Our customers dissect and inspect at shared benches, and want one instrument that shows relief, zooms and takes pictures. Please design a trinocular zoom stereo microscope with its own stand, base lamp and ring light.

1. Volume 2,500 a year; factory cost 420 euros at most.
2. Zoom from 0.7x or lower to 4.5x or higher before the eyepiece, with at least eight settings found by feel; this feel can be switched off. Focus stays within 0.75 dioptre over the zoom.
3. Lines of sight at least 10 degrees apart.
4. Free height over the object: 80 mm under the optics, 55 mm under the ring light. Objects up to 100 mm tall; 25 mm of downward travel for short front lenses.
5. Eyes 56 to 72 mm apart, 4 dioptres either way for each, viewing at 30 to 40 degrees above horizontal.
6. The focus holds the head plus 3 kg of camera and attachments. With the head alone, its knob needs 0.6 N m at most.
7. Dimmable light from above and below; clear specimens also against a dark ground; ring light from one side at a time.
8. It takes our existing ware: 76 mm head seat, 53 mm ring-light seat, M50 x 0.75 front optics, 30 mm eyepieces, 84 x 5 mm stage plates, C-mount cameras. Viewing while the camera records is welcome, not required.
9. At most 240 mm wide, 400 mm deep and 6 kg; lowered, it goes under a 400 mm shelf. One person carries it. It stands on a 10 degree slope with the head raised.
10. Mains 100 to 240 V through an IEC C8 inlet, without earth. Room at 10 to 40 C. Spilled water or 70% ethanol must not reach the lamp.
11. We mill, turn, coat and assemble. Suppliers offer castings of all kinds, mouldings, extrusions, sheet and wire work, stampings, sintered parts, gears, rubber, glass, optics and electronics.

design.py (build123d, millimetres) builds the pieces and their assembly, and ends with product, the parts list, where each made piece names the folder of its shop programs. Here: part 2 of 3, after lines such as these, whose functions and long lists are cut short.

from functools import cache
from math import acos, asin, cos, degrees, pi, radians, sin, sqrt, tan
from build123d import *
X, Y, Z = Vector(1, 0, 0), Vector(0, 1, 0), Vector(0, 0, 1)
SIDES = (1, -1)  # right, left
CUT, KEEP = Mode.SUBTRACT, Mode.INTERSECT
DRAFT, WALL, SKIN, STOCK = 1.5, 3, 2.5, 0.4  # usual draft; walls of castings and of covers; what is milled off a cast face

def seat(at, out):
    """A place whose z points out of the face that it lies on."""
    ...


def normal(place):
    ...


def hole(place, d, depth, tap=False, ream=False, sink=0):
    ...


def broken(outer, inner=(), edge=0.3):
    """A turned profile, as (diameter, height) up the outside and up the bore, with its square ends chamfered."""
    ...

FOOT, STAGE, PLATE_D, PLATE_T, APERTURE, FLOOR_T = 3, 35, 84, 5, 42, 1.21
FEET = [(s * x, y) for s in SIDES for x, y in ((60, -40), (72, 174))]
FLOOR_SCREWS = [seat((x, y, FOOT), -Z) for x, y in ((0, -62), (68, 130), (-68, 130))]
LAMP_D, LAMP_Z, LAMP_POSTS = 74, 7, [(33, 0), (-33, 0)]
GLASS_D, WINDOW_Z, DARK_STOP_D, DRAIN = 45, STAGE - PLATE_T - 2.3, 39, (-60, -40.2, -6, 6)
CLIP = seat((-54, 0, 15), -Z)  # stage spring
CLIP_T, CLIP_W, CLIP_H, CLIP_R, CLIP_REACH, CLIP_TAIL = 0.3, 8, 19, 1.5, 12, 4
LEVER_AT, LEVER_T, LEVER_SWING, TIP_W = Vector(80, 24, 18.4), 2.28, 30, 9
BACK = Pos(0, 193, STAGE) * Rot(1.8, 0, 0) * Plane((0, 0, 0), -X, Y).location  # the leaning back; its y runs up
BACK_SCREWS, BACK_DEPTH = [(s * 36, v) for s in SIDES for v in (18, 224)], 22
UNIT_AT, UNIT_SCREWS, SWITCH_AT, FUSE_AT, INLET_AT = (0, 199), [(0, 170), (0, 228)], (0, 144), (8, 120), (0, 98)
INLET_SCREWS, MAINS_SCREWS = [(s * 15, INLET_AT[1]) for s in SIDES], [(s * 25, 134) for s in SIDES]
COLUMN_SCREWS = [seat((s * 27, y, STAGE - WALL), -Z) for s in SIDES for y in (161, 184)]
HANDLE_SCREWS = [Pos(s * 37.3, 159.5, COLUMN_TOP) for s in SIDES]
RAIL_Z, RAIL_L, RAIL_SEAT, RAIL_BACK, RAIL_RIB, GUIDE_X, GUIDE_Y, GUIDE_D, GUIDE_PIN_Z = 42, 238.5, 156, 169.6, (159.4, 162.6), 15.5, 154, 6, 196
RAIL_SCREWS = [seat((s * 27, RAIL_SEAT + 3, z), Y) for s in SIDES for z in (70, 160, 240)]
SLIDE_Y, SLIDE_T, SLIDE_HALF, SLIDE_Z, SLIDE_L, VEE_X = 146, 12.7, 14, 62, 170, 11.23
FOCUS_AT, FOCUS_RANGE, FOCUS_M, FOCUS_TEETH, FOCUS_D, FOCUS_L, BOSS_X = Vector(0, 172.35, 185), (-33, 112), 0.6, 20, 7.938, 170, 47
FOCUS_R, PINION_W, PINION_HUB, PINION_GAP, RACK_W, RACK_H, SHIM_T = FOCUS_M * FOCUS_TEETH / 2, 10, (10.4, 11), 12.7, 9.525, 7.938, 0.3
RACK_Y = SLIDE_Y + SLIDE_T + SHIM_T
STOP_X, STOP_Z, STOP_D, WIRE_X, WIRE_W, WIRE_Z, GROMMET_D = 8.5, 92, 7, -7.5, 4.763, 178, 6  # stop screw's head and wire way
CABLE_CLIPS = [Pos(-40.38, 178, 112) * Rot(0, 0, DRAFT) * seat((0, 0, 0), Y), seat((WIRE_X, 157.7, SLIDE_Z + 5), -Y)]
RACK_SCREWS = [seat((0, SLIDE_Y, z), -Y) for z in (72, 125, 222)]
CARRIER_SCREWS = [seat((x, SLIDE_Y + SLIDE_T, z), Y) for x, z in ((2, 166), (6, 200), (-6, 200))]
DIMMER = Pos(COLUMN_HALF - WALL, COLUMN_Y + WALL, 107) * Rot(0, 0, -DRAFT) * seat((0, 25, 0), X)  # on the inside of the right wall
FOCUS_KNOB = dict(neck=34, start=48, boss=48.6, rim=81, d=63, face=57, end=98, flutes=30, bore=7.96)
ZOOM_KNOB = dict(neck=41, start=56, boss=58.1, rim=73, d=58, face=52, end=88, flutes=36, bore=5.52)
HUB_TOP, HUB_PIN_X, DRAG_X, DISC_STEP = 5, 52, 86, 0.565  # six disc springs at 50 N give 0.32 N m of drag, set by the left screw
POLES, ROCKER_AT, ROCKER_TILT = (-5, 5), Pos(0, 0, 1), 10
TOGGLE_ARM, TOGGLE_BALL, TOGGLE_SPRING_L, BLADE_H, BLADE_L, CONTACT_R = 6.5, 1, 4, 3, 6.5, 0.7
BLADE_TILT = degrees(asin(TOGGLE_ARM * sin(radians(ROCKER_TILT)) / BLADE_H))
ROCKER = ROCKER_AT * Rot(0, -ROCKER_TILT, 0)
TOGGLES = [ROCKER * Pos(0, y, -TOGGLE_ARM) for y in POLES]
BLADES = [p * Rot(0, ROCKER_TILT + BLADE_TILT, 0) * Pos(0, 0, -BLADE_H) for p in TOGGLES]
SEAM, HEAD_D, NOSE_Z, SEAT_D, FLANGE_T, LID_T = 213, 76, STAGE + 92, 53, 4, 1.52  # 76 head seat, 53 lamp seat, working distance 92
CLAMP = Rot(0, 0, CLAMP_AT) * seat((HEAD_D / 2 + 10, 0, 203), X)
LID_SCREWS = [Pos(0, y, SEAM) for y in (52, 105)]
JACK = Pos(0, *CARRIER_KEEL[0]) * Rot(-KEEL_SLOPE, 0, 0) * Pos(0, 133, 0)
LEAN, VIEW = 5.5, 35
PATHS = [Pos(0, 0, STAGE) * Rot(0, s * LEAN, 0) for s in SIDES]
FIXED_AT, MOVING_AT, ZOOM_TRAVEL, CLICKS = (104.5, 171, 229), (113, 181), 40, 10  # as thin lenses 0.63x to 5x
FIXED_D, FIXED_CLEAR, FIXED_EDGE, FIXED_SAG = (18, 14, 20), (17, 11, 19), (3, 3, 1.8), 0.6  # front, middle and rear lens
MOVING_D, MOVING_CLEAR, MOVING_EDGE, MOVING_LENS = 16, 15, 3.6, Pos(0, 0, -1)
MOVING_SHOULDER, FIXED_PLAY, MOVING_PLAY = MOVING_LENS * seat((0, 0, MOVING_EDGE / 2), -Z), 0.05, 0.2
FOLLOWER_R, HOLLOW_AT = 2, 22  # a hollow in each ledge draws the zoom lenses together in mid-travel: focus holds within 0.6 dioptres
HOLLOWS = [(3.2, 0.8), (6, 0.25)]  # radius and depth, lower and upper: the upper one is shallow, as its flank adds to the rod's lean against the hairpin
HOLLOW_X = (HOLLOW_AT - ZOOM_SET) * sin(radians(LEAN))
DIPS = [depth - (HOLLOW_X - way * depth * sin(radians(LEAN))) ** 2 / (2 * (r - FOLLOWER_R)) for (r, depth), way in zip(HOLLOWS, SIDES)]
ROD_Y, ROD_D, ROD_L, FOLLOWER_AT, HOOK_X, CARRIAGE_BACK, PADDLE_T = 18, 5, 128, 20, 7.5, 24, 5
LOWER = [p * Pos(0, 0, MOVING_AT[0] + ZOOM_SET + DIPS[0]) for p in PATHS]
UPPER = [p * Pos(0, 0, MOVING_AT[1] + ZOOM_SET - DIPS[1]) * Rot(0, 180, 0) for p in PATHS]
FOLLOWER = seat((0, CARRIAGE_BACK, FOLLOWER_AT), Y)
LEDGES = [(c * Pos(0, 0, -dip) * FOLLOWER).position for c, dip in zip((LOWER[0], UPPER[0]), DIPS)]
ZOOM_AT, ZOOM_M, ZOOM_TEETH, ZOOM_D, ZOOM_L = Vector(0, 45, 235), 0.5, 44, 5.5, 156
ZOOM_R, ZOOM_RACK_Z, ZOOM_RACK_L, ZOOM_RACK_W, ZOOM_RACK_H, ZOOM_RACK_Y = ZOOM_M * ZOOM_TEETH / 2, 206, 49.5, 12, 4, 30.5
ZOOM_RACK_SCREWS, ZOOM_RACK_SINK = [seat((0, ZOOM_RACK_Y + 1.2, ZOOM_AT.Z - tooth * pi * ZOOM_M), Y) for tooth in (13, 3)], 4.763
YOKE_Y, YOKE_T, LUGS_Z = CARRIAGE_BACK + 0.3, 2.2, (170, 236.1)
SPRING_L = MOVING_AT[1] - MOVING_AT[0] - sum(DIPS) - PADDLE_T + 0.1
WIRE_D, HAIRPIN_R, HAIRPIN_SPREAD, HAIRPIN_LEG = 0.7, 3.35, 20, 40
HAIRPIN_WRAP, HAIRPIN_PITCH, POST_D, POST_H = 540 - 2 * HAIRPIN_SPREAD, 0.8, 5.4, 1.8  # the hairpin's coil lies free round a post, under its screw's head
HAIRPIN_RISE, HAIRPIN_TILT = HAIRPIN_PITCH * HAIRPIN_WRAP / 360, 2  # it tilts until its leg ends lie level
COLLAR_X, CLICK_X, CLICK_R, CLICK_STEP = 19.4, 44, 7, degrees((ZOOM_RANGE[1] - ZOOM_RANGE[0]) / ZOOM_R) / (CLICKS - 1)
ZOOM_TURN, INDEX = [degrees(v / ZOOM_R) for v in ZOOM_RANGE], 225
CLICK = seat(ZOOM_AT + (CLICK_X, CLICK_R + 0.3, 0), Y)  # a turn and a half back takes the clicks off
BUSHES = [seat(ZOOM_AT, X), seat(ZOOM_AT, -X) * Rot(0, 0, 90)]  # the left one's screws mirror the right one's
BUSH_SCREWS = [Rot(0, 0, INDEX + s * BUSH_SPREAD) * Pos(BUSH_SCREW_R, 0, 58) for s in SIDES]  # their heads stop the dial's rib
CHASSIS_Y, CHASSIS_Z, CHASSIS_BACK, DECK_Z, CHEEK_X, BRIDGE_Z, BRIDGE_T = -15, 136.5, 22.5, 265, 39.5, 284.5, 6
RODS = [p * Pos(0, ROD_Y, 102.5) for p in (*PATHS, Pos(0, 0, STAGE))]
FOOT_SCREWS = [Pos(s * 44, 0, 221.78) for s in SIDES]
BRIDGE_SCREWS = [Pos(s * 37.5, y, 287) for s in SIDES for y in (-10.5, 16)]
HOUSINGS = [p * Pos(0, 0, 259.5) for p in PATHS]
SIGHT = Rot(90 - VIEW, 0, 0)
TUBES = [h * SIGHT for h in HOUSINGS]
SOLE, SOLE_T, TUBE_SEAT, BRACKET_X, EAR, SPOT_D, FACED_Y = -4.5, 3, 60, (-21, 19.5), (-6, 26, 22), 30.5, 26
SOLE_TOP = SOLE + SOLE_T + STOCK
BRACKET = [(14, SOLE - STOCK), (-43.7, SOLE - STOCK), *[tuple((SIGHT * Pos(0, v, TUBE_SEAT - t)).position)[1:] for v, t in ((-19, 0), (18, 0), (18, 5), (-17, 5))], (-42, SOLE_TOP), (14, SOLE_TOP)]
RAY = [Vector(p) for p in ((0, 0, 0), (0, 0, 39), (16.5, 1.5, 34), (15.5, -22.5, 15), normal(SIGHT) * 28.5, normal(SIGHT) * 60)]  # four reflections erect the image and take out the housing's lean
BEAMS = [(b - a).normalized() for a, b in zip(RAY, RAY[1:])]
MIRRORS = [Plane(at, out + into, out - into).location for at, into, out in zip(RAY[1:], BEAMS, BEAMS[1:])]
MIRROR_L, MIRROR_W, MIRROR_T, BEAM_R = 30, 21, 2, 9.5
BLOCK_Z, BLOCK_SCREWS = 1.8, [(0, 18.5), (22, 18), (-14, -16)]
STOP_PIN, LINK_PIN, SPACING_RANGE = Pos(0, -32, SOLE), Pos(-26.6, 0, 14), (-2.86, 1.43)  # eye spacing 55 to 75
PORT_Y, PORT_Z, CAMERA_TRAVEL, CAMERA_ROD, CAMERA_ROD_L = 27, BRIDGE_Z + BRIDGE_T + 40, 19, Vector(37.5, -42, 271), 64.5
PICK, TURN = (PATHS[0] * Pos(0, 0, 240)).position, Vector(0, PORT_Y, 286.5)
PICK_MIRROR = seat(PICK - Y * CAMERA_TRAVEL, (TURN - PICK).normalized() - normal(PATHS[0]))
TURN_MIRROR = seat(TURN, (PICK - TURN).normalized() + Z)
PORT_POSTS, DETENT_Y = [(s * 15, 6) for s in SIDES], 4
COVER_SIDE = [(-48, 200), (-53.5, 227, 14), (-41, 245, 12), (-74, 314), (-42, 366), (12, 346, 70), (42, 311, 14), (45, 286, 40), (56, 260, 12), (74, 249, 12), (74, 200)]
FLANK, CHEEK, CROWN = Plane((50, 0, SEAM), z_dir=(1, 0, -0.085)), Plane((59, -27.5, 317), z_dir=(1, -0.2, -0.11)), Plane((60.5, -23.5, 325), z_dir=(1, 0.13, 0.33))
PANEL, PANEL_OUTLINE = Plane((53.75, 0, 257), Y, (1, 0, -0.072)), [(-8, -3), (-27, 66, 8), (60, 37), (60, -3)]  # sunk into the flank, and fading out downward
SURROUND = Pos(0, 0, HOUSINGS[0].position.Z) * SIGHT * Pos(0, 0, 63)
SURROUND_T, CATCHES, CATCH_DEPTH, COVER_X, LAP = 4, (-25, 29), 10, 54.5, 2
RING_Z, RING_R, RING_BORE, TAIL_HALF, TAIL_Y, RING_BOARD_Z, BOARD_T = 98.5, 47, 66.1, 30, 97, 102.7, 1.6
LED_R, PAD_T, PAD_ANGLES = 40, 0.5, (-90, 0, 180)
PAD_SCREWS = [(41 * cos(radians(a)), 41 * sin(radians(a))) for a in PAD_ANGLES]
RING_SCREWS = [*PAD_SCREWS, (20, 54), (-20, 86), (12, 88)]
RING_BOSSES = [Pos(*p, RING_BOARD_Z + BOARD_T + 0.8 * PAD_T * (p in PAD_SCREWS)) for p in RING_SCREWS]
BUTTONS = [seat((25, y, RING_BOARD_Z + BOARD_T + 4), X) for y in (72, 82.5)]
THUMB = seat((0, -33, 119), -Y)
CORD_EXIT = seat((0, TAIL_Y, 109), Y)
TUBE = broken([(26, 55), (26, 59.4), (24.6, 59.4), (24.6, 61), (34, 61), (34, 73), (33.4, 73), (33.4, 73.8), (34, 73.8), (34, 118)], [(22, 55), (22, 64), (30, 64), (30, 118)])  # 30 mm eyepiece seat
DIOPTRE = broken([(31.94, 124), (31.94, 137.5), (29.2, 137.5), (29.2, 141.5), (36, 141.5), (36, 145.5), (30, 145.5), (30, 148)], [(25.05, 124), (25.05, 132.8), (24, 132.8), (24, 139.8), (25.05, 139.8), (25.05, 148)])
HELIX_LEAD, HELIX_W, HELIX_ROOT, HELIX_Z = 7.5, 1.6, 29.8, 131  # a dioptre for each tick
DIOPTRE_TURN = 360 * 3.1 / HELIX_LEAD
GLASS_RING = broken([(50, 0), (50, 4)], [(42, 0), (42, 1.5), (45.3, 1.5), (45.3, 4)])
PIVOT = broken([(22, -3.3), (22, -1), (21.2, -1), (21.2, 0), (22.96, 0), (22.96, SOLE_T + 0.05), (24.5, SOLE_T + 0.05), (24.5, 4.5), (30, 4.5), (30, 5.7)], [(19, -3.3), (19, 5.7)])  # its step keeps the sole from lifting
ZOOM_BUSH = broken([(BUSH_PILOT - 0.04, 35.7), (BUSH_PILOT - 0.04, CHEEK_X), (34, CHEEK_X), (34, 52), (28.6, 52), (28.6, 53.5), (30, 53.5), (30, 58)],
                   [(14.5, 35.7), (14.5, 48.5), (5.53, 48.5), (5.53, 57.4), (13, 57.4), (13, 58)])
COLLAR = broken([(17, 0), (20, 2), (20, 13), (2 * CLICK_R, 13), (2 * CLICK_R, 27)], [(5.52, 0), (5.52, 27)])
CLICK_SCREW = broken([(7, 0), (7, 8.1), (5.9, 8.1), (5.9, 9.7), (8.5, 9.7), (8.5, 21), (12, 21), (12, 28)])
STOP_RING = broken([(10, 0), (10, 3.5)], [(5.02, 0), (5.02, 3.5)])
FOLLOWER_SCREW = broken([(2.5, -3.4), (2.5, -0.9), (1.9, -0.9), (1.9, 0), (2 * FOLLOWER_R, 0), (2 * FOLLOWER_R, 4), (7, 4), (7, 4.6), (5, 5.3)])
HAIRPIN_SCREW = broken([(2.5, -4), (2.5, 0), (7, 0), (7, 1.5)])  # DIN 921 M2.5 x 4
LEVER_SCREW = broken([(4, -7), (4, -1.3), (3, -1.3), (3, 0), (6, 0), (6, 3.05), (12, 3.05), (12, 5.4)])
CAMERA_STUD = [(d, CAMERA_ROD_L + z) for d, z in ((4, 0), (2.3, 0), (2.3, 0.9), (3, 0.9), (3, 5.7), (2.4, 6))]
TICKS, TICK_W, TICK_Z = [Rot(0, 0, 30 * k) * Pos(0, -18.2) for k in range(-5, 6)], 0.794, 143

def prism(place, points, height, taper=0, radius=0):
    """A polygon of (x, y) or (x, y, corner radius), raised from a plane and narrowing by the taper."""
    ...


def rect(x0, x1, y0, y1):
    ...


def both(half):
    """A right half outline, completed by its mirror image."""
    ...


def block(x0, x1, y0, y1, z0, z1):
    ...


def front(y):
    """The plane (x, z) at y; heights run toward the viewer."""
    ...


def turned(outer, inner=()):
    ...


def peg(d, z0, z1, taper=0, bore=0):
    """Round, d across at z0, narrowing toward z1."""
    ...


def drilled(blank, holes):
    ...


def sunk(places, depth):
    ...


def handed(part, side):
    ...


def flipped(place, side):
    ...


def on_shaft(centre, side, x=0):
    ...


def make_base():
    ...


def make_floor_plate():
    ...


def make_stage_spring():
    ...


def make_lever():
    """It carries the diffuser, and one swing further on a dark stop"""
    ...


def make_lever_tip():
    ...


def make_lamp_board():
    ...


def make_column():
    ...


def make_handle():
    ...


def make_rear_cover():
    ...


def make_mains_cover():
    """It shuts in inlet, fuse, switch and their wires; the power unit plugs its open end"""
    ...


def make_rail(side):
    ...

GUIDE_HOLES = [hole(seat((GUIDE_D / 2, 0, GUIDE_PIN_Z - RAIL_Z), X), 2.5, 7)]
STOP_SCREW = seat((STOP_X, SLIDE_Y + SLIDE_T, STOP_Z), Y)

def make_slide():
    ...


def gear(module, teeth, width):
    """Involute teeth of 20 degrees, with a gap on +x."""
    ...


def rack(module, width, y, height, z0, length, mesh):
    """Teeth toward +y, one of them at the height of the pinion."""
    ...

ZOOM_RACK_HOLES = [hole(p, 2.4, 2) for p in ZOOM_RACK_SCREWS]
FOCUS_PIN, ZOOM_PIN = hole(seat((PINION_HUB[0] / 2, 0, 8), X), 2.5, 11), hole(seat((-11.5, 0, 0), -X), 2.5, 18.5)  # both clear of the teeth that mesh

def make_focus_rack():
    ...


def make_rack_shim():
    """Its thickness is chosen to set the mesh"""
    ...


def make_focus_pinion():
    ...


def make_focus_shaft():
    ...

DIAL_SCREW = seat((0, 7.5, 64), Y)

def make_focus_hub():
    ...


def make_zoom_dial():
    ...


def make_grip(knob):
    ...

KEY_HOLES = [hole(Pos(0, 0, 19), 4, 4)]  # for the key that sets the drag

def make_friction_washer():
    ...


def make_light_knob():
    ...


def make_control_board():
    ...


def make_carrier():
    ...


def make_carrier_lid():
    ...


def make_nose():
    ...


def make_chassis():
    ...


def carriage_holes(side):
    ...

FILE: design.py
def cast_carriage(side):
    back = front(CARRIAGE_BACK)
    with BuildPart() as carriage:
        add(prism(back, rect(-12, 12, -PADDLE_T / 2, PADDLE_T / 2), CARRIAGE_BACK + 9.8, 1))
        add(prism(Pos(0, 0, -5), [(-5.4, 25), (-5.9, 12), (-10, 3), (-9.6, -4), (-4, -10), (4, -10), (9.6, -4), (10, 12), (8.6, 14), (8.4, 21), (5.4, 25)], 10), mode=KEEP)
        add(prism(back, rect(4.8, 14, -6, PADDLE_T / 2 - 1.6), 9.5, 1), mode=CUT)  # leaves a thin tab for the spring's hook
        add(prism(back, rect(-4.5, 4.5, -2, 26), 10.5, DRAFT))  # sleeve on the rod
        add(prism(back, rect(-4.5, -2.7, 14, 26), CARRIAGE_BACK - YOKE_Y, 10))  # the hairpin keeps this land on the slide
    return handed(carriage.part, side)


def make_carriage(side):
    """The lens is centred on its shoulder while the cement sets."""
    return drilled(cast_carriage(side) - MOVING_SHOULDER * peg(MOVING_D + MOVING_PLAY, 0, PADDLE_T), carriage_holes(side))


def hairpin_seat(ledge, way, dip):
    """The hairpin's legs touch both followers, under their heads."""
    spread = radians(HAIRPIN_SPREAD)
    reach = ((ledge.X + way * dip * sin(radians(LEAN))) * cos(spread) - HAIRPIN_R - FOLLOWER_R - WIRE_D / 2) / sin(spread)
    return Plane((0, YOKE_Y + YOKE_T, ledge.Z + way * (dip - reach)), X * -way, Y).location


HAIRPINS = [hairpin_seat(ledge, way, dip) for ledge, way, dip in zip(LEDGES, SIDES, DIPS)]
HAIRPIN_SCREWS = [p * Pos(0, 0, POST_H) for p in HAIRPINS]
YOKE_HOLES = [hole(Pos(0, ROD_Y, LUGS_Z[1] + 3), ROD_D + 0.03, 7, ream=True), hole(seat((0, ROD_Y, LUGS_Z[0] - 3), -Z), ROD_D + 0.03, 7, ream=True),
              *[hole(p, 2, 7.5, tap=True) for p in sunk(ZOOM_RACK_SCREWS, 1.2)], *[hole(p, 2.5, 5.5, tap=True) for p in HAIRPIN_SCREWS]]


def cast_zoom_slide():
    face, back = front(YOKE_Y), front(YOKE_Y + YOKE_T)
    with BuildPart() as slide:
        add(prism(face, rect(-5.5, 5.5, 156, 251), -YOKE_T, 2, 2))
        for ledge, way in zip(LEDGES, SIDES):
            add(prism(face, rect(-ledge.X - 4, ledge.X + 4, ledge.Z + way * (FOLLOWER_R - STOCK), ledge.Z + way * 8), -YOKE_T, 2, 1))
        for z in LUGS_Z:
            add(prism(face, rect(-4.5, 4.5, z - 2.5, z + 2.5), 10.8, 1))
        for p in HAIRPINS:
            add(p * peg(POST_D, 0, POST_H, 2))
        for p in ZOOM_RACK_SCREWS:
            add(prism(back, rect(-3, 3, p.position.Z - 4, p.position.Z + 4), YOKE_Y + YOKE_T - ZOOM_RACK_Y, 2, 1))
    return slide.part


def make_zoom_slide():
    """The springs hold each follower on its ledge, which is milled."""
    with BuildPart() as slide:
        add(cast_zoom_slide())
        for ledge, way, (r, depth) in zip(LEDGES, SIDES, HOLLOWS):
            with BuildSketch(front(YOKE_Y)):
                with Locations((ledge.X + HOLLOW_X, ledge.Z + way * (FOLLOWER_R + depth - r))):
                    Circle(r)
                SlotCenterPoint((ledge.X + 1, ledge.Z), (ledge.X + 5, ledge.Z), 2 * FOLLOWER_R)
                mirror(about=Plane.YZ)
            extrude(amount=-YOKE_T, mode=CUT)
    return drilled(slide.part, YOKE_HOLES)


@cache
def make_hairpin():
    with BuildPart() as spring:
        with BuildLine() as path:
            leg = Line((HAIRPIN_R, -HAIRPIN_LEG), (HAIRPIN_R, 0))
            coil = Helix(HAIRPIN_PITCH, HAIRPIN_RISE, HAIRPIN_R)
            PolarLine(coil @ 1, HAIRPIN_LEG, 90 + HAIRPIN_WRAP)
        with BuildSketch(Plane(leg @ 0, z_dir=leg % 0)):
            Circle(WIRE_D / 2)
        sweep(path=path.line)
    return spring.part


def slotted_screw(profile):
    top = profile[0][-1][1]
    with BuildPart() as screw:
        add(turned(*profile))
        add(block(-7, 7, -TICK_W / 2, TICK_W / 2, top - 0.8, top), mode=CUT)
    return screw.part


def make_zoom_rack():
    with BuildPart() as bar:
        add(rack(ZOOM_M, ZOOM_RACK_W, ZOOM_RACK_Y, ZOOM_RACK_H, ZOOM_RACK_Z, ZOOM_RACK_L, ZOOM_AT.Z))
        add([p * peg(ZOOM_RACK_SINK, 0, ZOOM_RACK_H) for p in ZOOM_RACK_SCREWS], mode=CUT)
    return drilled(bar.part, ZOOM_RACK_HOLES)


def make_zoom_pinion():
    return drilled(gear(ZOOM_M, ZOOM_TEETH, ZOOM_RACK_W), [hole(Pos(0, 0, 6), ZOOM_KNOB["bore"], 12), ZOOM_PIN])


def make_zoom_shaft():
    return drilled(peg(ZOOM_D, -ZOOM_L / 2, ZOOM_L / 2), [ZOOM_PIN])


COLLAR_HOLES = [*[hole(Rot(0, 0, (k - 4) * CLICK_STEP) * seat((0, CLICK_R, CLICK_X - COLLAR_X), Y), 2, 0.15) for k in range(CLICKS)], hole(seat((0, 10, 6), Y), 3, 9, tap=True)]
BUSH_HOLES = [hole(seat((0, 17, CLICK_X), Y), 7, 12.5, tap=True), *[hole(p, 3.2, 19) for p in BUSH_SCREWS]]
CLICK_HOLES = [hole(seat((0, 0, 0), -Z), 4, 12, tap=True), hole(Pos(0, 0, 28), 4.2, 16.5)]
BARREL_HOLES = [hole(seat((0, 21, HELIX_Z), Y), 2.5, 6, tap=True), hole(seat((0, -20.15, 139), (0, -4, 1.7)), 1.5, 0.05)]  # guide screw, index dot
DIOPTRE_STOP = hole(Rot(0, 0, -DIOPTRE_TURN - 6.7) * seat((0, 15.9, HELIX_Z - HELIX_LEAD * (DIOPTRE_TURN + 6.7) / 360), Y), 2, 4.5, tap=True)
STOP_RING_HOLES = [hole(seat((0, 5, 1.75), Y), 2, 3, tap=True)]
PORT_HOLES = [*[hole(seat((*p, 0), -Z), 4.5, 5) for p in PORT_POSTS], hole(seat((0, 25, 21), Y), 4, 7, tap=True)]
LAMP_ADAPTER_HOLES = [hole(seat((0, 33, 18), Y), 4, 8.5, tap=True)]
PIVOT_HOLES = [hole(Pos(0, s * 11.2, 5.7), 1.5, 1) for s in SIDES]  # for a pin spanner
GLASS_RING_HOLES = [hole(seat((0, s * 22.8, 0), -Z), 1.5, 0.8) for s in SIDES]  # for a pin spanner
CAMERA_KNOB_HOLES = [hole(seat((0, 0, 0), -Z), 3, 7.5, tap=True)]
CAMERA_ROD_HOLES = [hole(seat((0, -2, DETENT_Y - CAMERA_ROD.Y - y), -Y), 2, 0.05) for y in (0, CAMERA_TRAVEL)]
BRIDGE_HOLES = [*[hole(h * Pos(0, 0, SOLE), 22, 7, tap=True) for h in HOUSINGS], *[hole(h * STOP_PIN, 2.98, 6, ream=True) for h in HOUSINGS],
                *[hole(p * Pos(0, 0, 1), 3.4, 5, sink=8.8) for p in BRIDGE_SCREWS], *[hole(Pos(x, PORT_Y + y, BRIDGE_Z + BRIDGE_T), 4, 8, tap=True) for x, y in PORT_POSTS]]


def cast_bridge():
    beam = Plane((0, PORT_Y, BRIDGE_Z + BRIDGE_T), x_dir=(-PICK.X, PORT_Y, 0))
    with BuildPart() as window:
        add(prism(beam, rect(-23, 12, -11, 11), -BRIDGE_T, 3, 2))
        split(bisect_by=Plane(TURN_MIRROR).offset(-2))  # seat of the fixed camera mirror
    with BuildPart() as bridge:
        add(prism(Pos(0, 0, BRIDGE_Z), both([(45, -38, 20), (45, 23, 4), (21, 23, 2), (21, 42, 8)]), BRIDGE_T, 2))
        for h in HOUSINGS:
            split(bisect_by=Plane(h).offset(SOLE + STOCK), keep=Keep.BOTTOM)
        for x, y in PORT_POSTS:  # level seats for the port's posts
            add(Pos(x, PORT_Y + y, BRIDGE_Z) * peg(9, 0, BRIDGE_T, 2))
        add(window.part, mode=CUT)
    return bridge.part


def make_bridge():
    return drilled(cast_bridge() - [h * block(-40, 40, -50, FACED_Y, SOLE, 0) for h in HOUSINGS], BRIDGE_HOLES)


def bracket_holes(side):
    link = [hole(LINK_PIN * Pos(0, 0, 3), 2.98, 4, ream=True)] if side > 0 else []
    return [hole(seat((0, 0, SOLE), -Z), 23, 4, ream=True), hole(SIGHT * Pos(0, 0, TUBE_SEAT), 26, 7.5, tap=True), hole(STOP_PIN * seat((side * 0.4, 0, 0), -Z), 5.4, 4), *link,
            *[hole(seat((side * x, y, SOLE), -Z), 2.5, 4.5, tap=True) for x, y in BLOCK_SCREWS]]


def cast_bracket(side):
    inner, lug = Plane.YZ.offset(BRACKET_X[0]), LINK_PIN.position.Z + 4.7 * (side < 0)
    with BuildPart() as bracket:
        add(prism(inner, BRACKET, BRACKET_X[1] - BRACKET_X[0]))
        add(prism(Pos(0, 0, SOLE - STOCK), [(BRACKET_X[0], BRACKET[0][0]), (18, -22), (EAR[1], -6), EAR[1:], EAR[::2]], SOLE_T + 2 * STOCK))
        add(prism(inner, [*BRACKET[:4], BRACKET[4], (6, 24), BRACKET[-1]], SKIN))
        add(prism(inner, rect(-5.4, 5.4, lug - 0.5, lug + 3.5), -9, 4.5))  # a pin in the right lug runs in the fork of the left
        if side < 0:
            add(prism(inner.offset(-9), rect(-1.8, 1.8, lug - 5, lug + 8), 5.5, 4.5), mode=CUT)
    return handed(bracket.part, side)


def make_bracket(side):
    with BuildPart() as bracket:
        add(cast_bracket(side))
        split(bisect_by=Plane.XY.offset(SOLE))
        add(peg(SPOT_D, SOLE + SOLE_T, 0), mode=CUT)
    return drilled(bracket.part, bracket_holes(side))


@cache
def oval(play=0, z0=-MIRROR_T, z1=0):
    """A mirror, or the room for it."""
    with BuildPart() as glass:
        with BuildSketch(Plane.XY.offset(z0)):
            Ellipse(MIRROR_L / 2 + play, MIRROR_W / 2 + play)
        extrude(amount=z1 - z0)
    return glass.part


def mirror_pocket(place, z0, z1):
    """It leaves a lip round the mirror's lower rim."""
    level = Plane(place.position, Z.cross(normal(place)), normal(place)).location
    return place * oval(0.15, z0, z1) + level * block(-20, 20, -7, 30, z0, z1)


def light_shaft():
    return prism(Pos(0, 0, BLOCK_Z), [(-11, -9.7, 9.6), (25.3, -9.7), (25.3, 9.9), (-11, 9.9, 9.6)], 52, 0.6).split(Plane(MIRRORS[1]).offset(2.2))


@cache
def make_mirror_block():
    """It is slid under its screws until both eyes' images agree."""
    floor = Pos(0, 0, BLOCK_Z)
    with BuildPart() as tower:  # two mirrors lie face down on its rim
        add(prism(floor, [(-14.6, -11.2, 11), (28, -11.2), (28, 12.6), (-14.6, 12.6, 12)], 40, 0.6))
        add(block(20, 30, -15, 0, RAY[2].Z, 50), mode=CUT)
        for place in MIRRORS[:2]:
            split(bisect_by=Plane(place).offset(-1.5))
            add(mirror_pocket(place, -3, 0), mode=CUT)
        add(light_shaft(), mode=CUT)
        for at, way in zip(RAY[1:3], BEAMS[1:3]):
            add(prism(Plane(at - way * 10, Z.cross(way), way), both([(BEAM_R - 0.1, -BEAM_R, BEAM_R - 0.2), (BEAM_R + 0.4, 25)]), 40), mode=CUT)
    with BuildPart() as holder:
        add(prism(floor, [(-18, -12, 3), (-18, -20, 3), (-7, -33, 3), (17, -34, 3), (28, -19, 3), (27, -10.5), (-6, -10.5)], 2, 2))
        add(prism(floor, rect(-4, 26, 11, 22), 2, 2, 3))
        add(tower.part)
        for place in MIRRORS[2:]:  # two lie on their backs on hollow beds
            plan = Plane((place.position.X, place.position.Y, BLOCK_Z + 2), Z.cross(normal(place)), Z)
            bed = prism(plan, rect(-8.5, 8.5, -5, 5.5), 16, 0.6) - prism(plan, rect(-6.3, 6.3, -0.8, 3.2), 16, -0.6)
            add(bed.split(Plane(place).offset(-0.4), Keep.BOTTOM) - mirror_pocket(place, -MIRROR_T, 1))
        with Locations(*BLOCK_SCREWS):
            add(peg(6, BLOCK_Z, SOLE_TOP, 2))
            add(peg(3.2, -2, 4, -1), mode=CUT)
    return holder.part


def make_dioptre_ring():
    with BuildPart() as groove:
        with BuildSketch(Plane.XZ):
            Polygon(*rect(HELIX_ROOT / 2, 16.5, -HELIX_W / 2, HELIX_W / 2), align=None)
        sweep(path=Edge.make_helix(HELIX_LEAD, HELIX_LEAD, 16), is_frenet=True)
    with BuildPart() as ring:
        add(turned(*DIOPTRE))
        for turns in (-1.5, -0.5, 0.5):
            add(Pos(0, 0, HELIX_Z + turns * HELIX_LEAD) * Rot(0, 0, -90) * groove.part & peg(40, 120, 140), mode=CUT)
        add([p * peg(TICK_W, TICK_Z, TICK_Z + 3) for p in TICKS], mode=CUT)
    return drilled(ring.part, [DIOPTRE_STOP])


def make_dust_disc():
    return peg(42, 0, 1, bore=26.2)


def make_camera_rod():
    return drilled(turned([(4, 0), *CAMERA_STUD]), CAMERA_ROD_HOLES)


def make_eye_guard():
    with BuildPart() as guard:
        add(peg(35.5, 0, 3.5, 3, 29.3))
        fillet(guard.edges().group_by(Axis.Z)[-1], 1)
    return guard.part


def make_port_cap():
    with BuildPart() as cap:
        add(peg(50, 0, 11, 1))
        fillet(cap.edges().group_by(Axis.Z)[-1], 0.8)
        add(peg(44.5, 0, 8, 1), mode=CUT)
        with PolarLocations(23.3, 6):  # ribs that grip the adapter
            add(turned([(2.2, 0), (3, 1), (3.2, 8.5)]))
    return cap.part


def make_mirror_slider():
    y = CHASSIS_Y - CAMERA_TRAVEL
    with BuildPart() as slider:
        add(seat((PICK.X, y, PICK.Z + 0.5), Y) * turned([(11, 0), (10, 26)], [(5.5, 0), (6.5, 26)]))
        split(bisect_by=Plane(PICK_MIRROR).offset(-2), keep=Keep.BOTTOM)
        add(prism(front(y), rect(3, 42, DECK_Z + 0.1, BRIDGE_Z - 0.5), SKIN, 1))
        add(prism(front(y), rect(4, 6.4, DECK_Z + 0.1, BRIDGE_Z - 0.5), -23, 0.6))  # its weight keeps this rib on the deck
        add(seat(CAMERA_ROD, Y) * peg(8, 0, 6, -1))
        add(seat(CAMERA_ROD, Y) * peg(4.1, 0, 9), mode=CUT)
    return slider.part


# ---------------------------------------------------------------- covers
@cache
def head_form(inset):
    """The right half of the head, inset from its outside."""
    with BuildPart() as flank:
        add(block(-20, 120, -140, 200, 120, 440))
        for plane in (CHEEK, CROWN):
            split(bisect_by=plane.offset(-inset), keep=Keep.BOTTOM)
        fillet(flank.edges().sort_by_distance(CHEEK.origin)[0], 60 - inset)
        split(bisect_by=FLANK.offset(-inset), keep=Keep.BOTTOM)
        fillet([e for e in flank.faces().filter_by(FLANK).edges() if e.center().Z > 125 and e.center().Y < 199], 12 - inset)
    with BuildPart() as form:
        add(prism(Plane.YZ.offset(-inset / sin(radians(3))), COVER_SIDE, 115, 3))
        split(bisect_by=Plane.YZ)
        add(flank.part, mode=KEEP)
        sides = [f for f in form.faces() if f.normal_at().X > 0.8]
        fillet([e for e in form.edges() if sum(e in f.edges() for f in sides) == 1 and e.center().Z > 205 and Plane(SURROUND).to_local_coords(e.center()).Z < 2], 5 - inset)
        add(on_shaft(ZOOM_AT, 1) * peg(41 - 2 * inset, COVER_X - inset, 44, -12))
        add(Pos(0, PORT_Y) * peg(55.6 - 2 * inset, 255, 380 if inset else 334))  # collar for the port
        split(bisect_by=Plane.YZ)
    return form.part


COVER_HOLES = [hole(seat((CAMERA_ROD.X, 53, CAMERA_ROD.Z), Y), 7.6, 10), hole(CLICK * Pos(0, 0, 19.7), 9, 6)]


@cache
def cover_shell():
    with BuildPart() as cover:
        add(head_form(0))
        add(head_form(SKIN), mode=CUT)
        add(prism(PANEL, PANEL_OUTLINE, 3, -20), mode=CUT)
        for v in CATCHES:  # ledges for the surround's hooks
            add(prism(SURROUND * Plane.YZ.location, rect(v, v * 1.6, 0.1 - CATCH_DEPTH, 1.6 - CATCH_DEPTH), 60, -0.6) & head_form(1))
        add(on_shaft(ZOOM_AT, 1) * peg(30.2, 40, 60), mode=CUT)
        add(on_shaft(ZOOM_AT, 1) * Rot(0, 0, INDEX) * Pos(23.5, 0) * peg(3, 52, 55, 8))  # index for the zoom dial
        add(block(0.15, 70, -90, 90, SEAM + 0.5, 400), mode=KEEP)
        split(bisect_by=Plane(SURROUND), keep=Keep.BOTTOM)
    return cover.part


def lapped_cover(side):
    """The right half laps under the left"""
    if side < 0:
        return handed(cover_shell() - (head_form(1.2) & block(0, LAP, -90, 90, SEAM, 400)), side)
    seam = (cover_shell() & head_form(1.4)).faces().group_by(Axis.X)[0]
    return cover_shell() + extrude(seam, LAP, -X)


def make_surround():
    rim = (SURROUND.inverse() * head_form(0)).split(Plane.XY, Keep.BOTTOM).faces().sort_by(Axis.Z)[-1]
    with BuildPart() as surround:
        loft([rim, Pos(0, 0, SURROUND_T) * rim.transform_geometry(Matrix([[0.975, 0, 0, 0], [0, 0.95, 0, 0], [0, 0, 1, 0]]))], ruled=True)
        add(prism(Pos(27.8, 0), rect(-19.9, 19.9, -17.8, 17.8), SURROUND_T, -2, 17.5), mode=CUT)
        for v, s in zip(CATCHES, (-1, 1)):
            hook = [(-0.2, 0), (-0.3, -CATCH_DEPTH), (0.6, -CATCH_DEPTH), (0.5, -CATCH_DEPTH - 0.6), (-0.7, -13), (-1.6, -13), (-1.9, 0)]
            add(prism(Plane.YZ, [(v + s * a, b) for a, b in hook], 6) & prism(Plane.XY, rect(-5, 5, -40, 40), -13, 1))
        add(Pos(51.4, 0) * peg(2.6, 0, -3, 1))  # centres it between the covers
        mirror(about=Plane.YZ)
    return surround.part


# ---------------------------------------------------------------- ring light
def ring_plan(inset, bore):
    with BuildSketch() as plan:
        Circle(RING_R - inset)
        Polygon(*rect(inset - TAIL_HALF, TAIL_HALF - inset, 0, TAIL_Y - inset), align=None)
        fillet(plan.vertices().group_by(Axis.Y)[-1], 4.5 - inset)
        fillet(plan.vertices().filter_by_position(Axis.Y, 25, 45), 20 + inset)
        if bore:
            Circle(bore / 2, mode=CUT)
    return plan.sketch


def ring_form(inset):
    with BuildPart() as form:
        add(turned([(2 * RING_R + 30, RING_Z), (2 * RING_R + 30, 103.5 - inset), (72, 118 - inset)]))
        add(prism(front(TAIL_Y), both([(TAIL_HALF + 8, RING_Z), (TAIL_HALF + 8, 109 - inset), (TAIL_HALF - 2, 115.5 - inset)]), TAIL_Y - 15))
        extrude(Pos(0, 0, RING_Z) * ring_plan(inset, 0), 22, taper=DRAFT, mode=KEEP)
    return form.part


RING_HOLES = [hole(THUMB * Pos(0, 0, 13), 4, 15, tap=True), *[hole(b * Pos(0, 0, 5), 6.7, 3) for b in BUTTONS], hole(CORD_EXIT, 6, 3),
              *[hole(seat(p.position, -Z), 2.5, 5, tap=True) for p in RING_BOSSES]]


def cast_ring_housing():
    with BuildPart() as housing:
        add(ring_form(0))
        add(prism(front(-30), both([(4.4, 108), (4, 123, 3.9)]), 17) & peg(92.6, 105, 125, DRAFT))  # boss for the thumb screw
        add(ring_form(2.2) - peg(RING_BORE + 4, RING_Z, 120, -DRAFT), mode=CUT)
        extrude(Pos(0, 0, RING_Z) * ring_plan(1.2, RING_BORE + 2.2), 2, mode=CUT)  # rebate for the window
        add([p * Rot(0, 0, a) * prism(Plane.XY, [(-2.7, -2.7, 2.6), (4.5, -2.7), (4.5, 2.7), (-2.7, 2.7, 2.6)], 10.7, -DRAFT) & ring_form(1) for p, a in zip(RING_BOSSES, PAD_ANGLES)])
        add([p * peg(5.4, 0, 10.7, -DRAFT) for p in RING_BOSSES[len(PAD_ANGLES):]])
        add(Pos(0, 0, RING_BOSSES[0].position.Z) * turned([(2 * LED_R + 3, 0), (2 * LED_R + 3.5, 10)], [(2 * LED_R - 3, 0), (2 * LED_R - 3.5, 11)]) & ring_form(1))  # this rib takes the LEDs' heat
        add(peg(RING_BORE - 1.6, RING_Z, 125, -1), mode=CUT)
    return housing.part


def make_ring_housing():
    return drilled(cast_ring_housing() - peg(RING_BORE, RING_Z, 125), RING_HOLES)


def make_ring_window():
    with BuildPart() as window:
        extrude(ring_plan(1.55, RING_BORE + 2.9), 2)
    return window.part


def make_ring_board():
    with BuildPart() as board:
        extrude(ring_plan(2.8, RING_BORE + 5.2), BOARD_T)
        with Locations(*RING_SCREWS):
            Hole(1.35)
    return board.part


def make_thermal_pad():
    with BuildPart() as pad:
        add(peg(2 * LED_R + 8, 0, PAD_T, bore=2 * LED_R - 7))
        with Locations(*PAD_SCREWS):
            Hole(1.5)
    return pad.part


def make_button():
    with BuildPart() as button:
        add(peg(6, 0.6, 6.5, 1))
        fillet(button.edges().group_by(Axis.Z)[-1], 1)
        add(peg(3.7, 0, 2.4), mode=CUT)
        add(peg(2.4, 0, 4.5), mode=CUT)
    return button.part


# ---------------------------------------------------------------- bought parts
def hexagon(flats, z0, z1):
    with BuildPart() as bar:
        with BuildSketch(Plane.XY.offset(z0)):
            RegularPolygon(flats / 2, 6, major_radius=False)
        extrude(amount=z1 - z0)
    return bar.part


@cache
def cap_screw(d, length):
    return turned([(d, -length), (d, 0), (1.5 * d + 1, 0), (1.5 * d + 1, d)]) - hexagon(d / 2 + 1, 0.45 * d, d)


@cache
def pan_screw(d, length):
    head, high = {2: (4, 1.6), 2.5: (5, 2.1), 2.9: (5.5, 2.4), 3: (5.6, 2.4)}[d]
    return turned([(d, -length), (d, 0), (head, 0), (head, high / 2), (0.6 * head, high)]) - block(-1.3, 1.3, -0.3, 0.3, 1, 3) - block(-0.3, 0.3, -1.3, 1.3, 1, 3)


@cache
def flat_screw(d, length):
    return turned([(d, -length), (d, -0.62 * d), (2.24 * d, 0)]) - hexagon(d / 2 + 0.5, -0.44 * d, 0)


@cache
def set_screw(d, length):
    return turned([(0.76 * d, -length), (d, 0.12 * d - length), (d, 0)]) - hexagon(d / 2, -0.5 * d, 0)


@cache
def lens(d, edge, lower, upper):
    """Edge thickness, and how far each face bulges."""
    with BuildPart() as glass:
        with BuildSketch(Plane.XZ):
            with BuildLine():
                faces = [TangentArc((0, s * (edge / 2 + sag)), (d / 2, s * edge / 2), tangent=(1, 0)) for s, sag in ((-1, lower), (1, upper))]
                Line(faces[0] @ 0, faces[1] @ 0)
                Line(faces[0] @ 1, faces[1] @ 1)
            make_face()
        revolve(axis=Axis.Z)
    return glass.part


@cache
def wave_washer(outer, inner, t, height):
    rims = [Edge.make_spline([(d / 2 * cos(radians(a)), d / 2 * sin(radians(a)), (height - t) * cos(radians(1.5 * a)) ** 2) for a in range(0, 360, 10)], periodic=True) for d in (inner, outer)]
    with BuildPart() as washer:
        extrude(Face.make_surface_from_curves(*rims), t, dir=Z)
    return washer.part


def make_plunger():
    return peg(4, -9, 0) - peg(2.55, -5, 0) - block(-2, 2, -0.3, 0.3, -9, -8.3)


def make_encoder():
    return block(-6, 6, -6.6, 6.6, -6.5, 0) + peg(7, 0, 7) - peg(5.1, -3, 7)


def make_encoder_shaft():
    return turned([(5, -2.5), (5, 7.5), (6, 7.5), (6, 20)]) - block(-3, 3, 1.5, 3, 10, 20)


def make_switch():
    cradle, throw = BLADES[0].position.Z, BLADE_L * sin(radians(BLADE_TILT)) + CONTACT_R
    with BuildPart() as housing:
        add(block(-10.5, 10.5, -12, 12, 0, 2))
        add(block(-9.45, 9.45, -10.9, 10.9, -12.5, 0))
        add(prism(front(3), both([(9.4, -2.3), (10.15, -2.9), (9.4, -8)]), 6))  # snap wedges
        add(block(-8.45, 8.45, -10.15, 10.15, -2.5, 2), mode=CUT)  # the well's floor takes a hard push on the rocker
        add(ROCKER_AT * seat((0, 0, 0), Y) * peg(1.3, -10.6, 10.6), mode=CUT)
        with Locations(*[(0, y, cradle) for y in POLES]):
            add(block(-4, 7.5, -2.5, 2.5, -throw, -cradle), mode=CUT)  # a chamber for each pole
            add(prism(front(2.5), [(0, 0), *both([(0.8, 0.4), (0.8, -throw)])], 5))  # cradle
            add(block(5.5, 7.5, -1.5, 1.5, throw, throw + 0.8))  # fixed contact
        with Locations(*[(x, y) for x in (0, 7) for y in POLES]):
            add(block(-0.4, 0.4, -2.4, 2.4, -20, -12.5))
    return housing.part


def make_rocker():
    with BuildPart() as rocker:
        add(prism(front(10), [(0, 1.3), *both([(7.8, 2.7), (8, -2)])], 20))
        add(seat((0, 0, 0), Y) * peg(1.2, -10.55, 10.55))
        with Locations(*[(0, y) for y in POLES]):  # stems for the plungers
            add(peg(4.6, -4.3, 0))
            add(peg(3.1, -4.3, 0), mode=CUT)
    return rocker.part


def make_rocker_plunger():
    """A ball-ended cap over its spring."""
    floor = TOGGLE_ARM - TOGGLE_SPRING_L
    with BuildPart() as plunger:
        add(turned([(1.4, 0), (1.4, 1.2), (3, 2), (3, 5.8)], [(0, 0), (0, floor), (2.4, floor), (2.4, 5.8)]))
        Sphere(TOGGLE_BALL)
    return plunger.part


def make_contact_blade():
    """It rocks on its edge in the cradle, with the plunger's ball in its cup."""
    with BuildPart() as blade:
        add(prism(front(2), [(0, 0), *both([(1.5, 2.3), (1.5, BLADE_H + 0.2)])], 4))
        add(prism(front(1), [(1, 1.8), (BLADE_L, -0.3), (BLADE_L, 0.3), (1, 2.4)], 2))
        with Locations((BLADE_L, 0, 0)):
            Sphere(CONTACT_R)
        with Locations((0, 0, BLADE_H)):
            Sphere(TOGGLE_BALL + 0.03, mode=CUT)
    return blade.part


def make_fuse_holder():
    with BuildPart() as holder:
        add(turned([(12.5, -17), (12.5, 0), (15, 0), (15, 3), (11, 3), (11, 11)]))
        add(prism(front(1.5), both([(6, -2.4), (6.9, -2.7), (6, -8)]), 3))  # snap wedges
        with Locations((0, 4), (0, -4)):
            add(block(-1.4, 1.4, -0.3, 0.3, -21, -17))
    return holder.part


def make_inlet():
    with BuildPart() as inlet:
        add(prism(Plane.XY, rect(-7.5, 7.5, -19, 19), 2.5, radius=5))
        add(block(-6, 6, -10, 10, -15, 0))
        with Locations((0, 4.3), (0, -4.3)):  # IEC 60320 C8
            add(peg(9.2, -13, 3), mode=CUT)
        with Locations((0, 4.3), (0, -4.3)):
            add(peg(2.36, -20, 0))
        with Locations((0, 15), (0, -15)):
            Hole(1.6)
    return inlet.part


def make_power_unit():
    with BuildPart() as unit:
        add(prism(Plane.XY, rect(-21, 21, -25, 25), -25, radius=2))
        add(block(-6, 6, -33, 33, -11, -9))
        with Locations(*[(0, v - UNIT_AT[1]) for _, v in UNIT_SCREWS]):
            Hole(1.7)
    return unit.part


def make_jack():
    with BuildPart() as jack:
        add(block(-8, 8, -8.5, 8.5, -1, 0))
        add(block(-6.5, 6.5, -7, 7, 0, 16))
        add(prism(front(3), both([(7.2, 3.05), (6.5, 8)]), 6))  # snap wedges
        add(block(-4.9, 4.9, -3.4, 3.4, -1, 11), mode=CUT)  # RJ12
    return jack.part


def make_coiled_cable():
    coil = seat((0, 79, 156), (0, 32, -24))
    turns = [(coil * Rot(0, 0, 90 * k) * Pos(6.5, 0, 1.55 * k)).position for k in range(26)]
    with BuildPart() as cable:
        with BuildLine() as path:
            first = arc = TangentArc(*turns[:2], tangent=Plane(coil).y_dir + normal(coil) * 0.152)
            for point in turns[2:]:
                arc = TangentArc(arc @ 1, point, tangent=arc % 1)
            Spline(JACK.position, first @ 0, tangents=(-normal(JACK), first % 0))
            Spline(arc @ 1, (-7, 117, 128), (-1, 112, 112), CORD_EXIT.position + Y * 4, tangents=(arc % 1, -Y))
        sweep(Face(Wire.make_circle(1.9, Plane(JACK))), path.wire())
        add(JACK * block(-4.85, 4.85, -3.35, 3.35, -1.5, 11))  # RJ12 plug
        add(CORD_EXIT * turned([(5.6, -5), (7, -2.6), (6, -2.6), (6, -0.1), (8, -0.1), (5.5, 6)]))  # moulded strain relief
    return cable.part

if __name__ == "__main__":
    focus, zoom = [on_shaft(FOCUS_AT, s) for s in SIDES], [on_shaft(ZOOM_AT, s) for s in SIDES]
    dials = [BUSHES[0], BUSHES[1] * Rot(0, 0, -CLICK_STEP)]  # the left one is turned to its index
    mesh = Rot(0, 0, -90)  # a tooth gap toward the rack
    panel, port, nose = BACK * Pos(0, 0, BACK_DEPTH), Pos(0, PORT_Y, PORT_Z), Pos(0, 0, NOSE_Z)
    switch, inlet = [panel * Pos(*p) * Rot(0, 0, 90) for p in (SWITCH_AT, INLET_AT)]
    rocker_springs = [switch * ROCKER * Pos(0, y, -TOGGLE_SPRING_L) for y in POLES]
    fuse, unit = panel * Pos(*FUSE_AT), panel * Pos(*UNIT_AT, -SKIN)
    collar, lamp_adapter = zoom[0] * Pos(0, 0, COLLAR_X), nose * Pos(0, 0, -15)
    stop_ring = PATHS[1] * Pos(0, ROD_Y, MOVING_AT[0] - PADDLE_T / 2 - 3.9)
    plungers = [CLICK * seat((0, 0, -0.1), -Z), seat((CAMERA_ROD.X, DETENT_Y, CAMERA_ROD.Z + 2.3), -Z)]
    hooks = [p * Pos(s * HOOK_X, ROD_Y, PADDLE_T / 2 - 0.05) for p, s in zip(LOWER, SIDES)]
    legs = [(c * Pos(0, YOKE_Y + YOKE_T + POST_H / 2, FOLLOWER_AT)).position - X * s * (FOLLOWER_R + WIRE_D / 2) for c, s in zip(LOWER + UPPER, 2 * SIDES)]  # where the hairpins press
    carriages, tube, dioptre = [make_carriage(s) for s in SIDES], turned(*TUBE), make_dioptre_ring()
    fixed_lenses = [Pos(0, 0, z) * lens(d, edge, FIXED_SAG, FIXED_SAG) for z, d, edge in zip(FIXED_AT, FIXED_D, FIXED_EDGE)]
    focus_hub, zoom_dial, focus_grip, zoom_grip = make_focus_hub(), make_zoom_dial(), make_grip(FOCUS_KNOB), make_grip(ZOOM_KNOB)

    assembly = Compound(children=[
        make_base(),  # Base
        Pos(0, 0, FOOT) * make_floor_plate(),  # Floor plate
        *[p * pan_screw(3, 6) for p in FLOOR_SCREWS],  # Floor screw
        *[Pos(*p, FOOT) * peg(10, 0, -FOOT, 15) for p in FEET],  # Foot
        Pos(0, 0, STAGE - PLATE_T) * peg(PLATE_D, 0, PLATE_T),  # Stage plate
        Pos(0, 0, WINDOW_Z) * peg(GLASS_D, 0, 2),  # Lamp window
        Pos(CLIP.position) * make_stage_spring(),  # Stage spring
        CLIP * Pos(0, 0, CLIP_T) * pan_screw(3, 6),  # Spring screw
        *[Pos(*p, FOOT) * peg(4.2, 0, LAMP_Z - FOOT, bore=3) for p in LAMP_POSTS],  # Lamp standoff
        Pos(0, 0, LAMP_Z) * make_lamp_board(),  # Lamp board
        *[Pos(*p, LAMP_Z + BOARD_T) * pan_screw(3, 5) for p in LAMP_POSTS],  # Lamp screw
        Pos(LEVER_AT - Z * LEVER_T) * make_lever(),  # Darkfield lever
        Pos(0, 0, LEVER_AT.Z) * peg(APERTURE + 4, 0, 2),  # Diffuser
        Pos(LEVER_AT + (15, 0, -LEVER_T / 2)) * make_lever_tip(),  # Lever tip
        seat(LEVER_AT - Z * (LEVER_T + 0.06), -Z) * peg(12, 0, 0.5, bore=6.4),  # Lever washer
        seat(LEVER_AT, -Z) * slotted_screw(LEVER_SCREW),  # Lever screw
        make_column(),  # Column
        *[p * cap_screw(4, 10) for p in COLUMN_SCREWS],  # Column screw
        make_handle(),  # Handle
        *[p * flat_screw(3, 8) for p in HANDLE_SCREWS],  # Handle screw
        make_rail(1),  # Right rail
        make_rail(-1),  # Left rail
        *[p * cap_screw(3, 8) for p in RAIL_SCREWS],  # Rail screw
        *[Pos(s * GUIDE_X, GUIDE_Y, RAIL_Z) * drilled(peg(GUIDE_D, 0, RAIL_L), GUIDE_HOLES) for s in SIDES],  # Slide rod
        *[seat((s * (GUIDE_X + 3.5), GUIDE_Y, GUIDE_PIN_Z), X) * peg(2.5, -6, 6, bore=1.5) for s in SIDES],  # Rod pin
        make_slide(),  # Focus slide
        make_focus_rack(),  # Focus rack
        front(RACK_Y) * make_rack_shim(),  # Rack shim
        *[p * flat_screw(3, 16) for p in sunk(RACK_SCREWS, SHIM_T)],  # Rack screw
        STOP_SCREW * cap_screw(4, 6),  # Stop screw
        focus[0] * mesh * make_focus_shaft(),  # Focus shaft
        focus[0] * mesh * make_focus_pinion(),  # Focus pinion
        *[seat(p, Y) * peg(2.5, -6, 6, bore=1.5) for p in (FOCUS_AT + X * FOCUS_PIN["place"].position.Z, ZOOM_AT)],  # Spring pin
        *[p * Pos(0, 0, BOSS_X) * turned([(10, -6.5), (10, 0), (15, 0), (15, 1)], [(8, -6.5), (8, 1)]) for p in focus],  # Focus bush
        *[p * Pos(0, 0, BOSS_X) * make_friction_washer() for p in focus],  # Friction washer
        *[p * seat((0, 0, HUB_PIN_X), Y) * peg(2.5, -6, 6, bore=1.5) for p in focus],  # Hub pin
        *[p * focus_hub for p in focus],  # Focus hub
        *[p * Pos(0, 0, DRAG_X) * peg(12, 0, 1.6, bore=4.3) for p in focus],  # Drag washer
        *[p * seat((0, 0, DRAG_X + 1.6 + DISC_STEP * (k + 0.5)), Z * (-1) ** k) * turned([(8, -0.3), (8, 0.1)], [(4.2, -0.1), (4.2, 0.3)]) for p in focus for k in range(3)],  # Disc spring
        *[p * Pos(0, 0, DRAG_X + 1.6 + 3 * DISC_STEP) * cap_screw(4, 12) for p in focus],  # Drag screw
        focus[0] * Pos(0, 0, FOCUS_KNOB["rim"]) * focus_grip,  # Focus knob
        focus[1] * Pos(0, 0, FOCUS_KNOB["rim"]) * drilled(focus_grip, KEY_HOLES),  # Left focus knob
        DIMMER * make_encoder(),  # Encoder
        DIMMER * make_encoder_shaft(),  # Encoder shaft
        DIMMER * Pos(0, 0, 3.9) * (hexagon(10, 0, 2) - peg(7, 0, 2)),  # Encoder nut
        DIMMER * Pos(0, 0, -6.5 - BOARD_T) * make_control_board(),  # Control board
        DIMMER * Pos(0, 0, 5.5) * make_light_knob(),  # Light knob
        *[p * (block(-2.45, 2.45, -3, 3, -1.5, 1.5) - peg(1.9, -2, 2)) for p in CABLE_CLIPS],  # Cable clip
        BACK * make_rear_cover(),  # Rear cover
        *[panel * Pos(*p) * pan_screw(3, 30) for p in BACK_SCREWS],  # Rear screw
        unit * make_power_unit(),  # Power unit
        *[panel * seat((*p, -SKIN - 11), -Z) * pan_screw(2.9, 9.5) for p in UNIT_SCREWS],  # Unit screw
        inlet * make_inlet(),  # Mains inlet
        *[panel * Pos(*p, 2.5) * pan_screw(2.9, 9.5) for p in INLET_SCREWS],  # Inlet screw
        switch * make_switch(),  # Power switch
        switch * ROCKER * make_rocker(),  # Rocker
        *[switch * p * make_rocker_plunger() for p in TOGGLES],  # Rocker plunger
        *[p * peg(2.3, 0, TOGGLE_SPRING_L, bore=1.7) for p in rocker_springs],  # Rocker spring
        *[switch * p * make_contact_blade() for p in BLADES],  # Contact blade
        fuse * make_fuse_holder(),  # Fuse holder
        BACK * make_mains_cover(),  # Mains cover
        *[panel * Pos(*p) * pan_screw(2.9, 9.5) for p in MAINS_SCREWS],  # Mains cover screw
        make_carrier(),  # Carrier
        *[p * flat_screw(4, 20) for p in CARRIER_SCREWS],  # Carrier screw
        seat((WIRE_X, SLIDE_Y, WIRE_Z), Y) * peg(GROMMET_D, -8.5, 4.5, bore=4.4),  # Grommet
        Pos(0, 0, SEAM - LID_T) * make_carrier_lid(),  # Carrier lid
        *[p * pan_screw(3, 6) for p in LID_SCREWS],  # Lid screw
        CLAMP * Pos(0, 0, -0.025) * set_screw(6, 10),  # Clamp screw
        JACK * make_jack(),  # Lamp socket
        nose * make_nose(),  # Nose
        nose * drilled(turned(*GLASS_RING), GLASS_RING_HOLES),  # Glass ring
        nose * Pos(0, 0, 1.5) * peg(GLASS_D, 0, 2),  # Dust glass
        make_chassis(),  # Chassis
        *[p * cap_screw(3, 8) for p in FOOT_SCREWS],  # Chassis screw
        *[p * turned(*broken([(ROD_D, 0), (ROD_D, ROD_L)], edge=0.5)) for p in RODS],  # Guide rod
        *[p * fixed_lenses[0] for p in PATHS],  # Front lens
        *[p * fixed_lenses[1] for p in PATHS],  # Middle lens
        *[p * fixed_lenses[2] for p in PATHS],  # Rear lens
        *[p * MOVING_LENS * lens(MOVING_D, MOVING_EDGE, -0.9, -0.9) for p in LOWER],  # Zoom lens
        *[p * MOVING_LENS * lens(MOVING_D, MOVING_EDGE, -0.8, -0.8) for p in UPPER],  # Upper zoom lens
        *[p * carriages[0] for p in (LOWER[0], UPPER[1])],  # Carriage A
        *[p * carriages[1] for p in (LOWER[1], UPPER[0])],  # Carriage B
        *[p * FOLLOWER * slotted_screw(FOLLOWER_SCREW) for p in LOWER + UPPER],  # Shoulder screw
        *[p * peg(4, 0, SPRING_L, bore=3.1) for p in hooks],  # Carriage spring
        make_zoom_slide(),  # Zoom slide
        *[p * Pos(0, 0, WIRE_D / 2) * Rot(0, HAIRPIN_TILT, 180 + HAIRPIN_SPREAD) * make_hairpin() for p in HAIRPINS],  # Hairpin spring
        *[p * slotted_screw(HAIRPIN_SCREW) for p in HAIRPIN_SCREWS],  # Hairpin screw
        make_zoom_rack(),  # Zoom rack
        *[p * pan_screw(2, 6) for p in ZOOM_RACK_SCREWS],  # Zoom rack screw
        stop_ring * drilled(turned(*STOP_RING), STOP_RING_HOLES),  # Stop ring
        stop_ring * STOP_RING_HOLES[0]["place"] * Pos(0, 0, 0.5) * set_screw(2, 3),  # Stop ring screw
        *[p * drilled(turned(*ZOOM_BUSH), BUSH_HOLES) for p in BUSHES],  # Zoom bush
        *[b * p * cap_screw(3, 25) for b in BUSHES for p in BUSH_SCREWS],  # Bush screw
        *[p * Pos(0, 0, 57.4) * wave_washer(12.6, 10, 0.2, 0.85) for p in zoom],  # Zoom washer
        zoom[0] * mesh * make_zoom_shaft(),  # Zoom shaft
        zoom[0] * mesh * make_zoom_pinion(),  # Zoom pinion
        collar * drilled(turned(*COLLAR), COLLAR_HOLES),  # Click collar
        collar * COLLAR_HOLES[-1]["place"] * Pos(0, 0, ZOOM_D / 2 - 6) * set_screw(3, 4),  # Collar screw
        CLICK * drilled(turned(*CLICK_SCREW), CLICK_HOLES),  # Click screw
        *[p * make_plunger() for p in plungers],  # Plunger
        *[p * Pos(0, 0, -0.51) * Sphere(1.25) for p in plungers],  # Plunger ball
        *[p * zoom_dial for p in dials],  # Zoom dial
        *[p * DIAL_SCREW * Pos(0, 0, ZOOM_D / 2 - 3.5) * set_screw(3, 4) for p in dials],  # Dial screw
        *[p * Pos(0, 0, ZOOM_KNOB["rim"]) * zoom_grip for p in zoom],  # Zoom knob
        make_bridge(),  # Bridge
        *[p * flat_screw(3, 8) for p in BRIDGE_SCREWS],  # Bridge screw
        HOUSINGS[0] * make_bracket(1),  # Right bracket
        HOUSINGS[1] * make_bracket(-1),  # Left bracket
        *[h * Pos(0, 0, SOLE) * drilled(turned(*PIVOT), PIVOT_HOLES) for h in HOUSINGS],  # Pivot bush
        *[h * Pos(0, 0, SOLE + SOLE_T) * wave_washer(29.6, 24.7, 0.4, 1.7) for h in HOUSINGS],  # Wave washer
        *[h * STOP_PIN * Pos(0, 0, -4) * peg(3, 0, 8) for h in HOUSINGS],  # Stop pin
        HOUSINGS[0] * LINK_PIN * peg(3, 0, 10),  # Link pin
        HOUSINGS[0] * make_mirror_block(),  # Right mirror block
        HOUSINGS[1] * handed(make_mirror_block(), -1),  # Left mirror block
        *[h * Pos(s * x, y, BLOCK_Z + 2) * pan_screw(2.5, 8) for h, s in zip(HOUSINGS, SIDES) for x, y in BLOCK_SCREWS],  # Block screw
        *[h * flipped(m, s) * oval() for h, s in zip(HOUSINGS, SIDES) for m in MIRRORS],  # Mirror
        *[p * tube for p in TUBES],  # Eyepiece tube
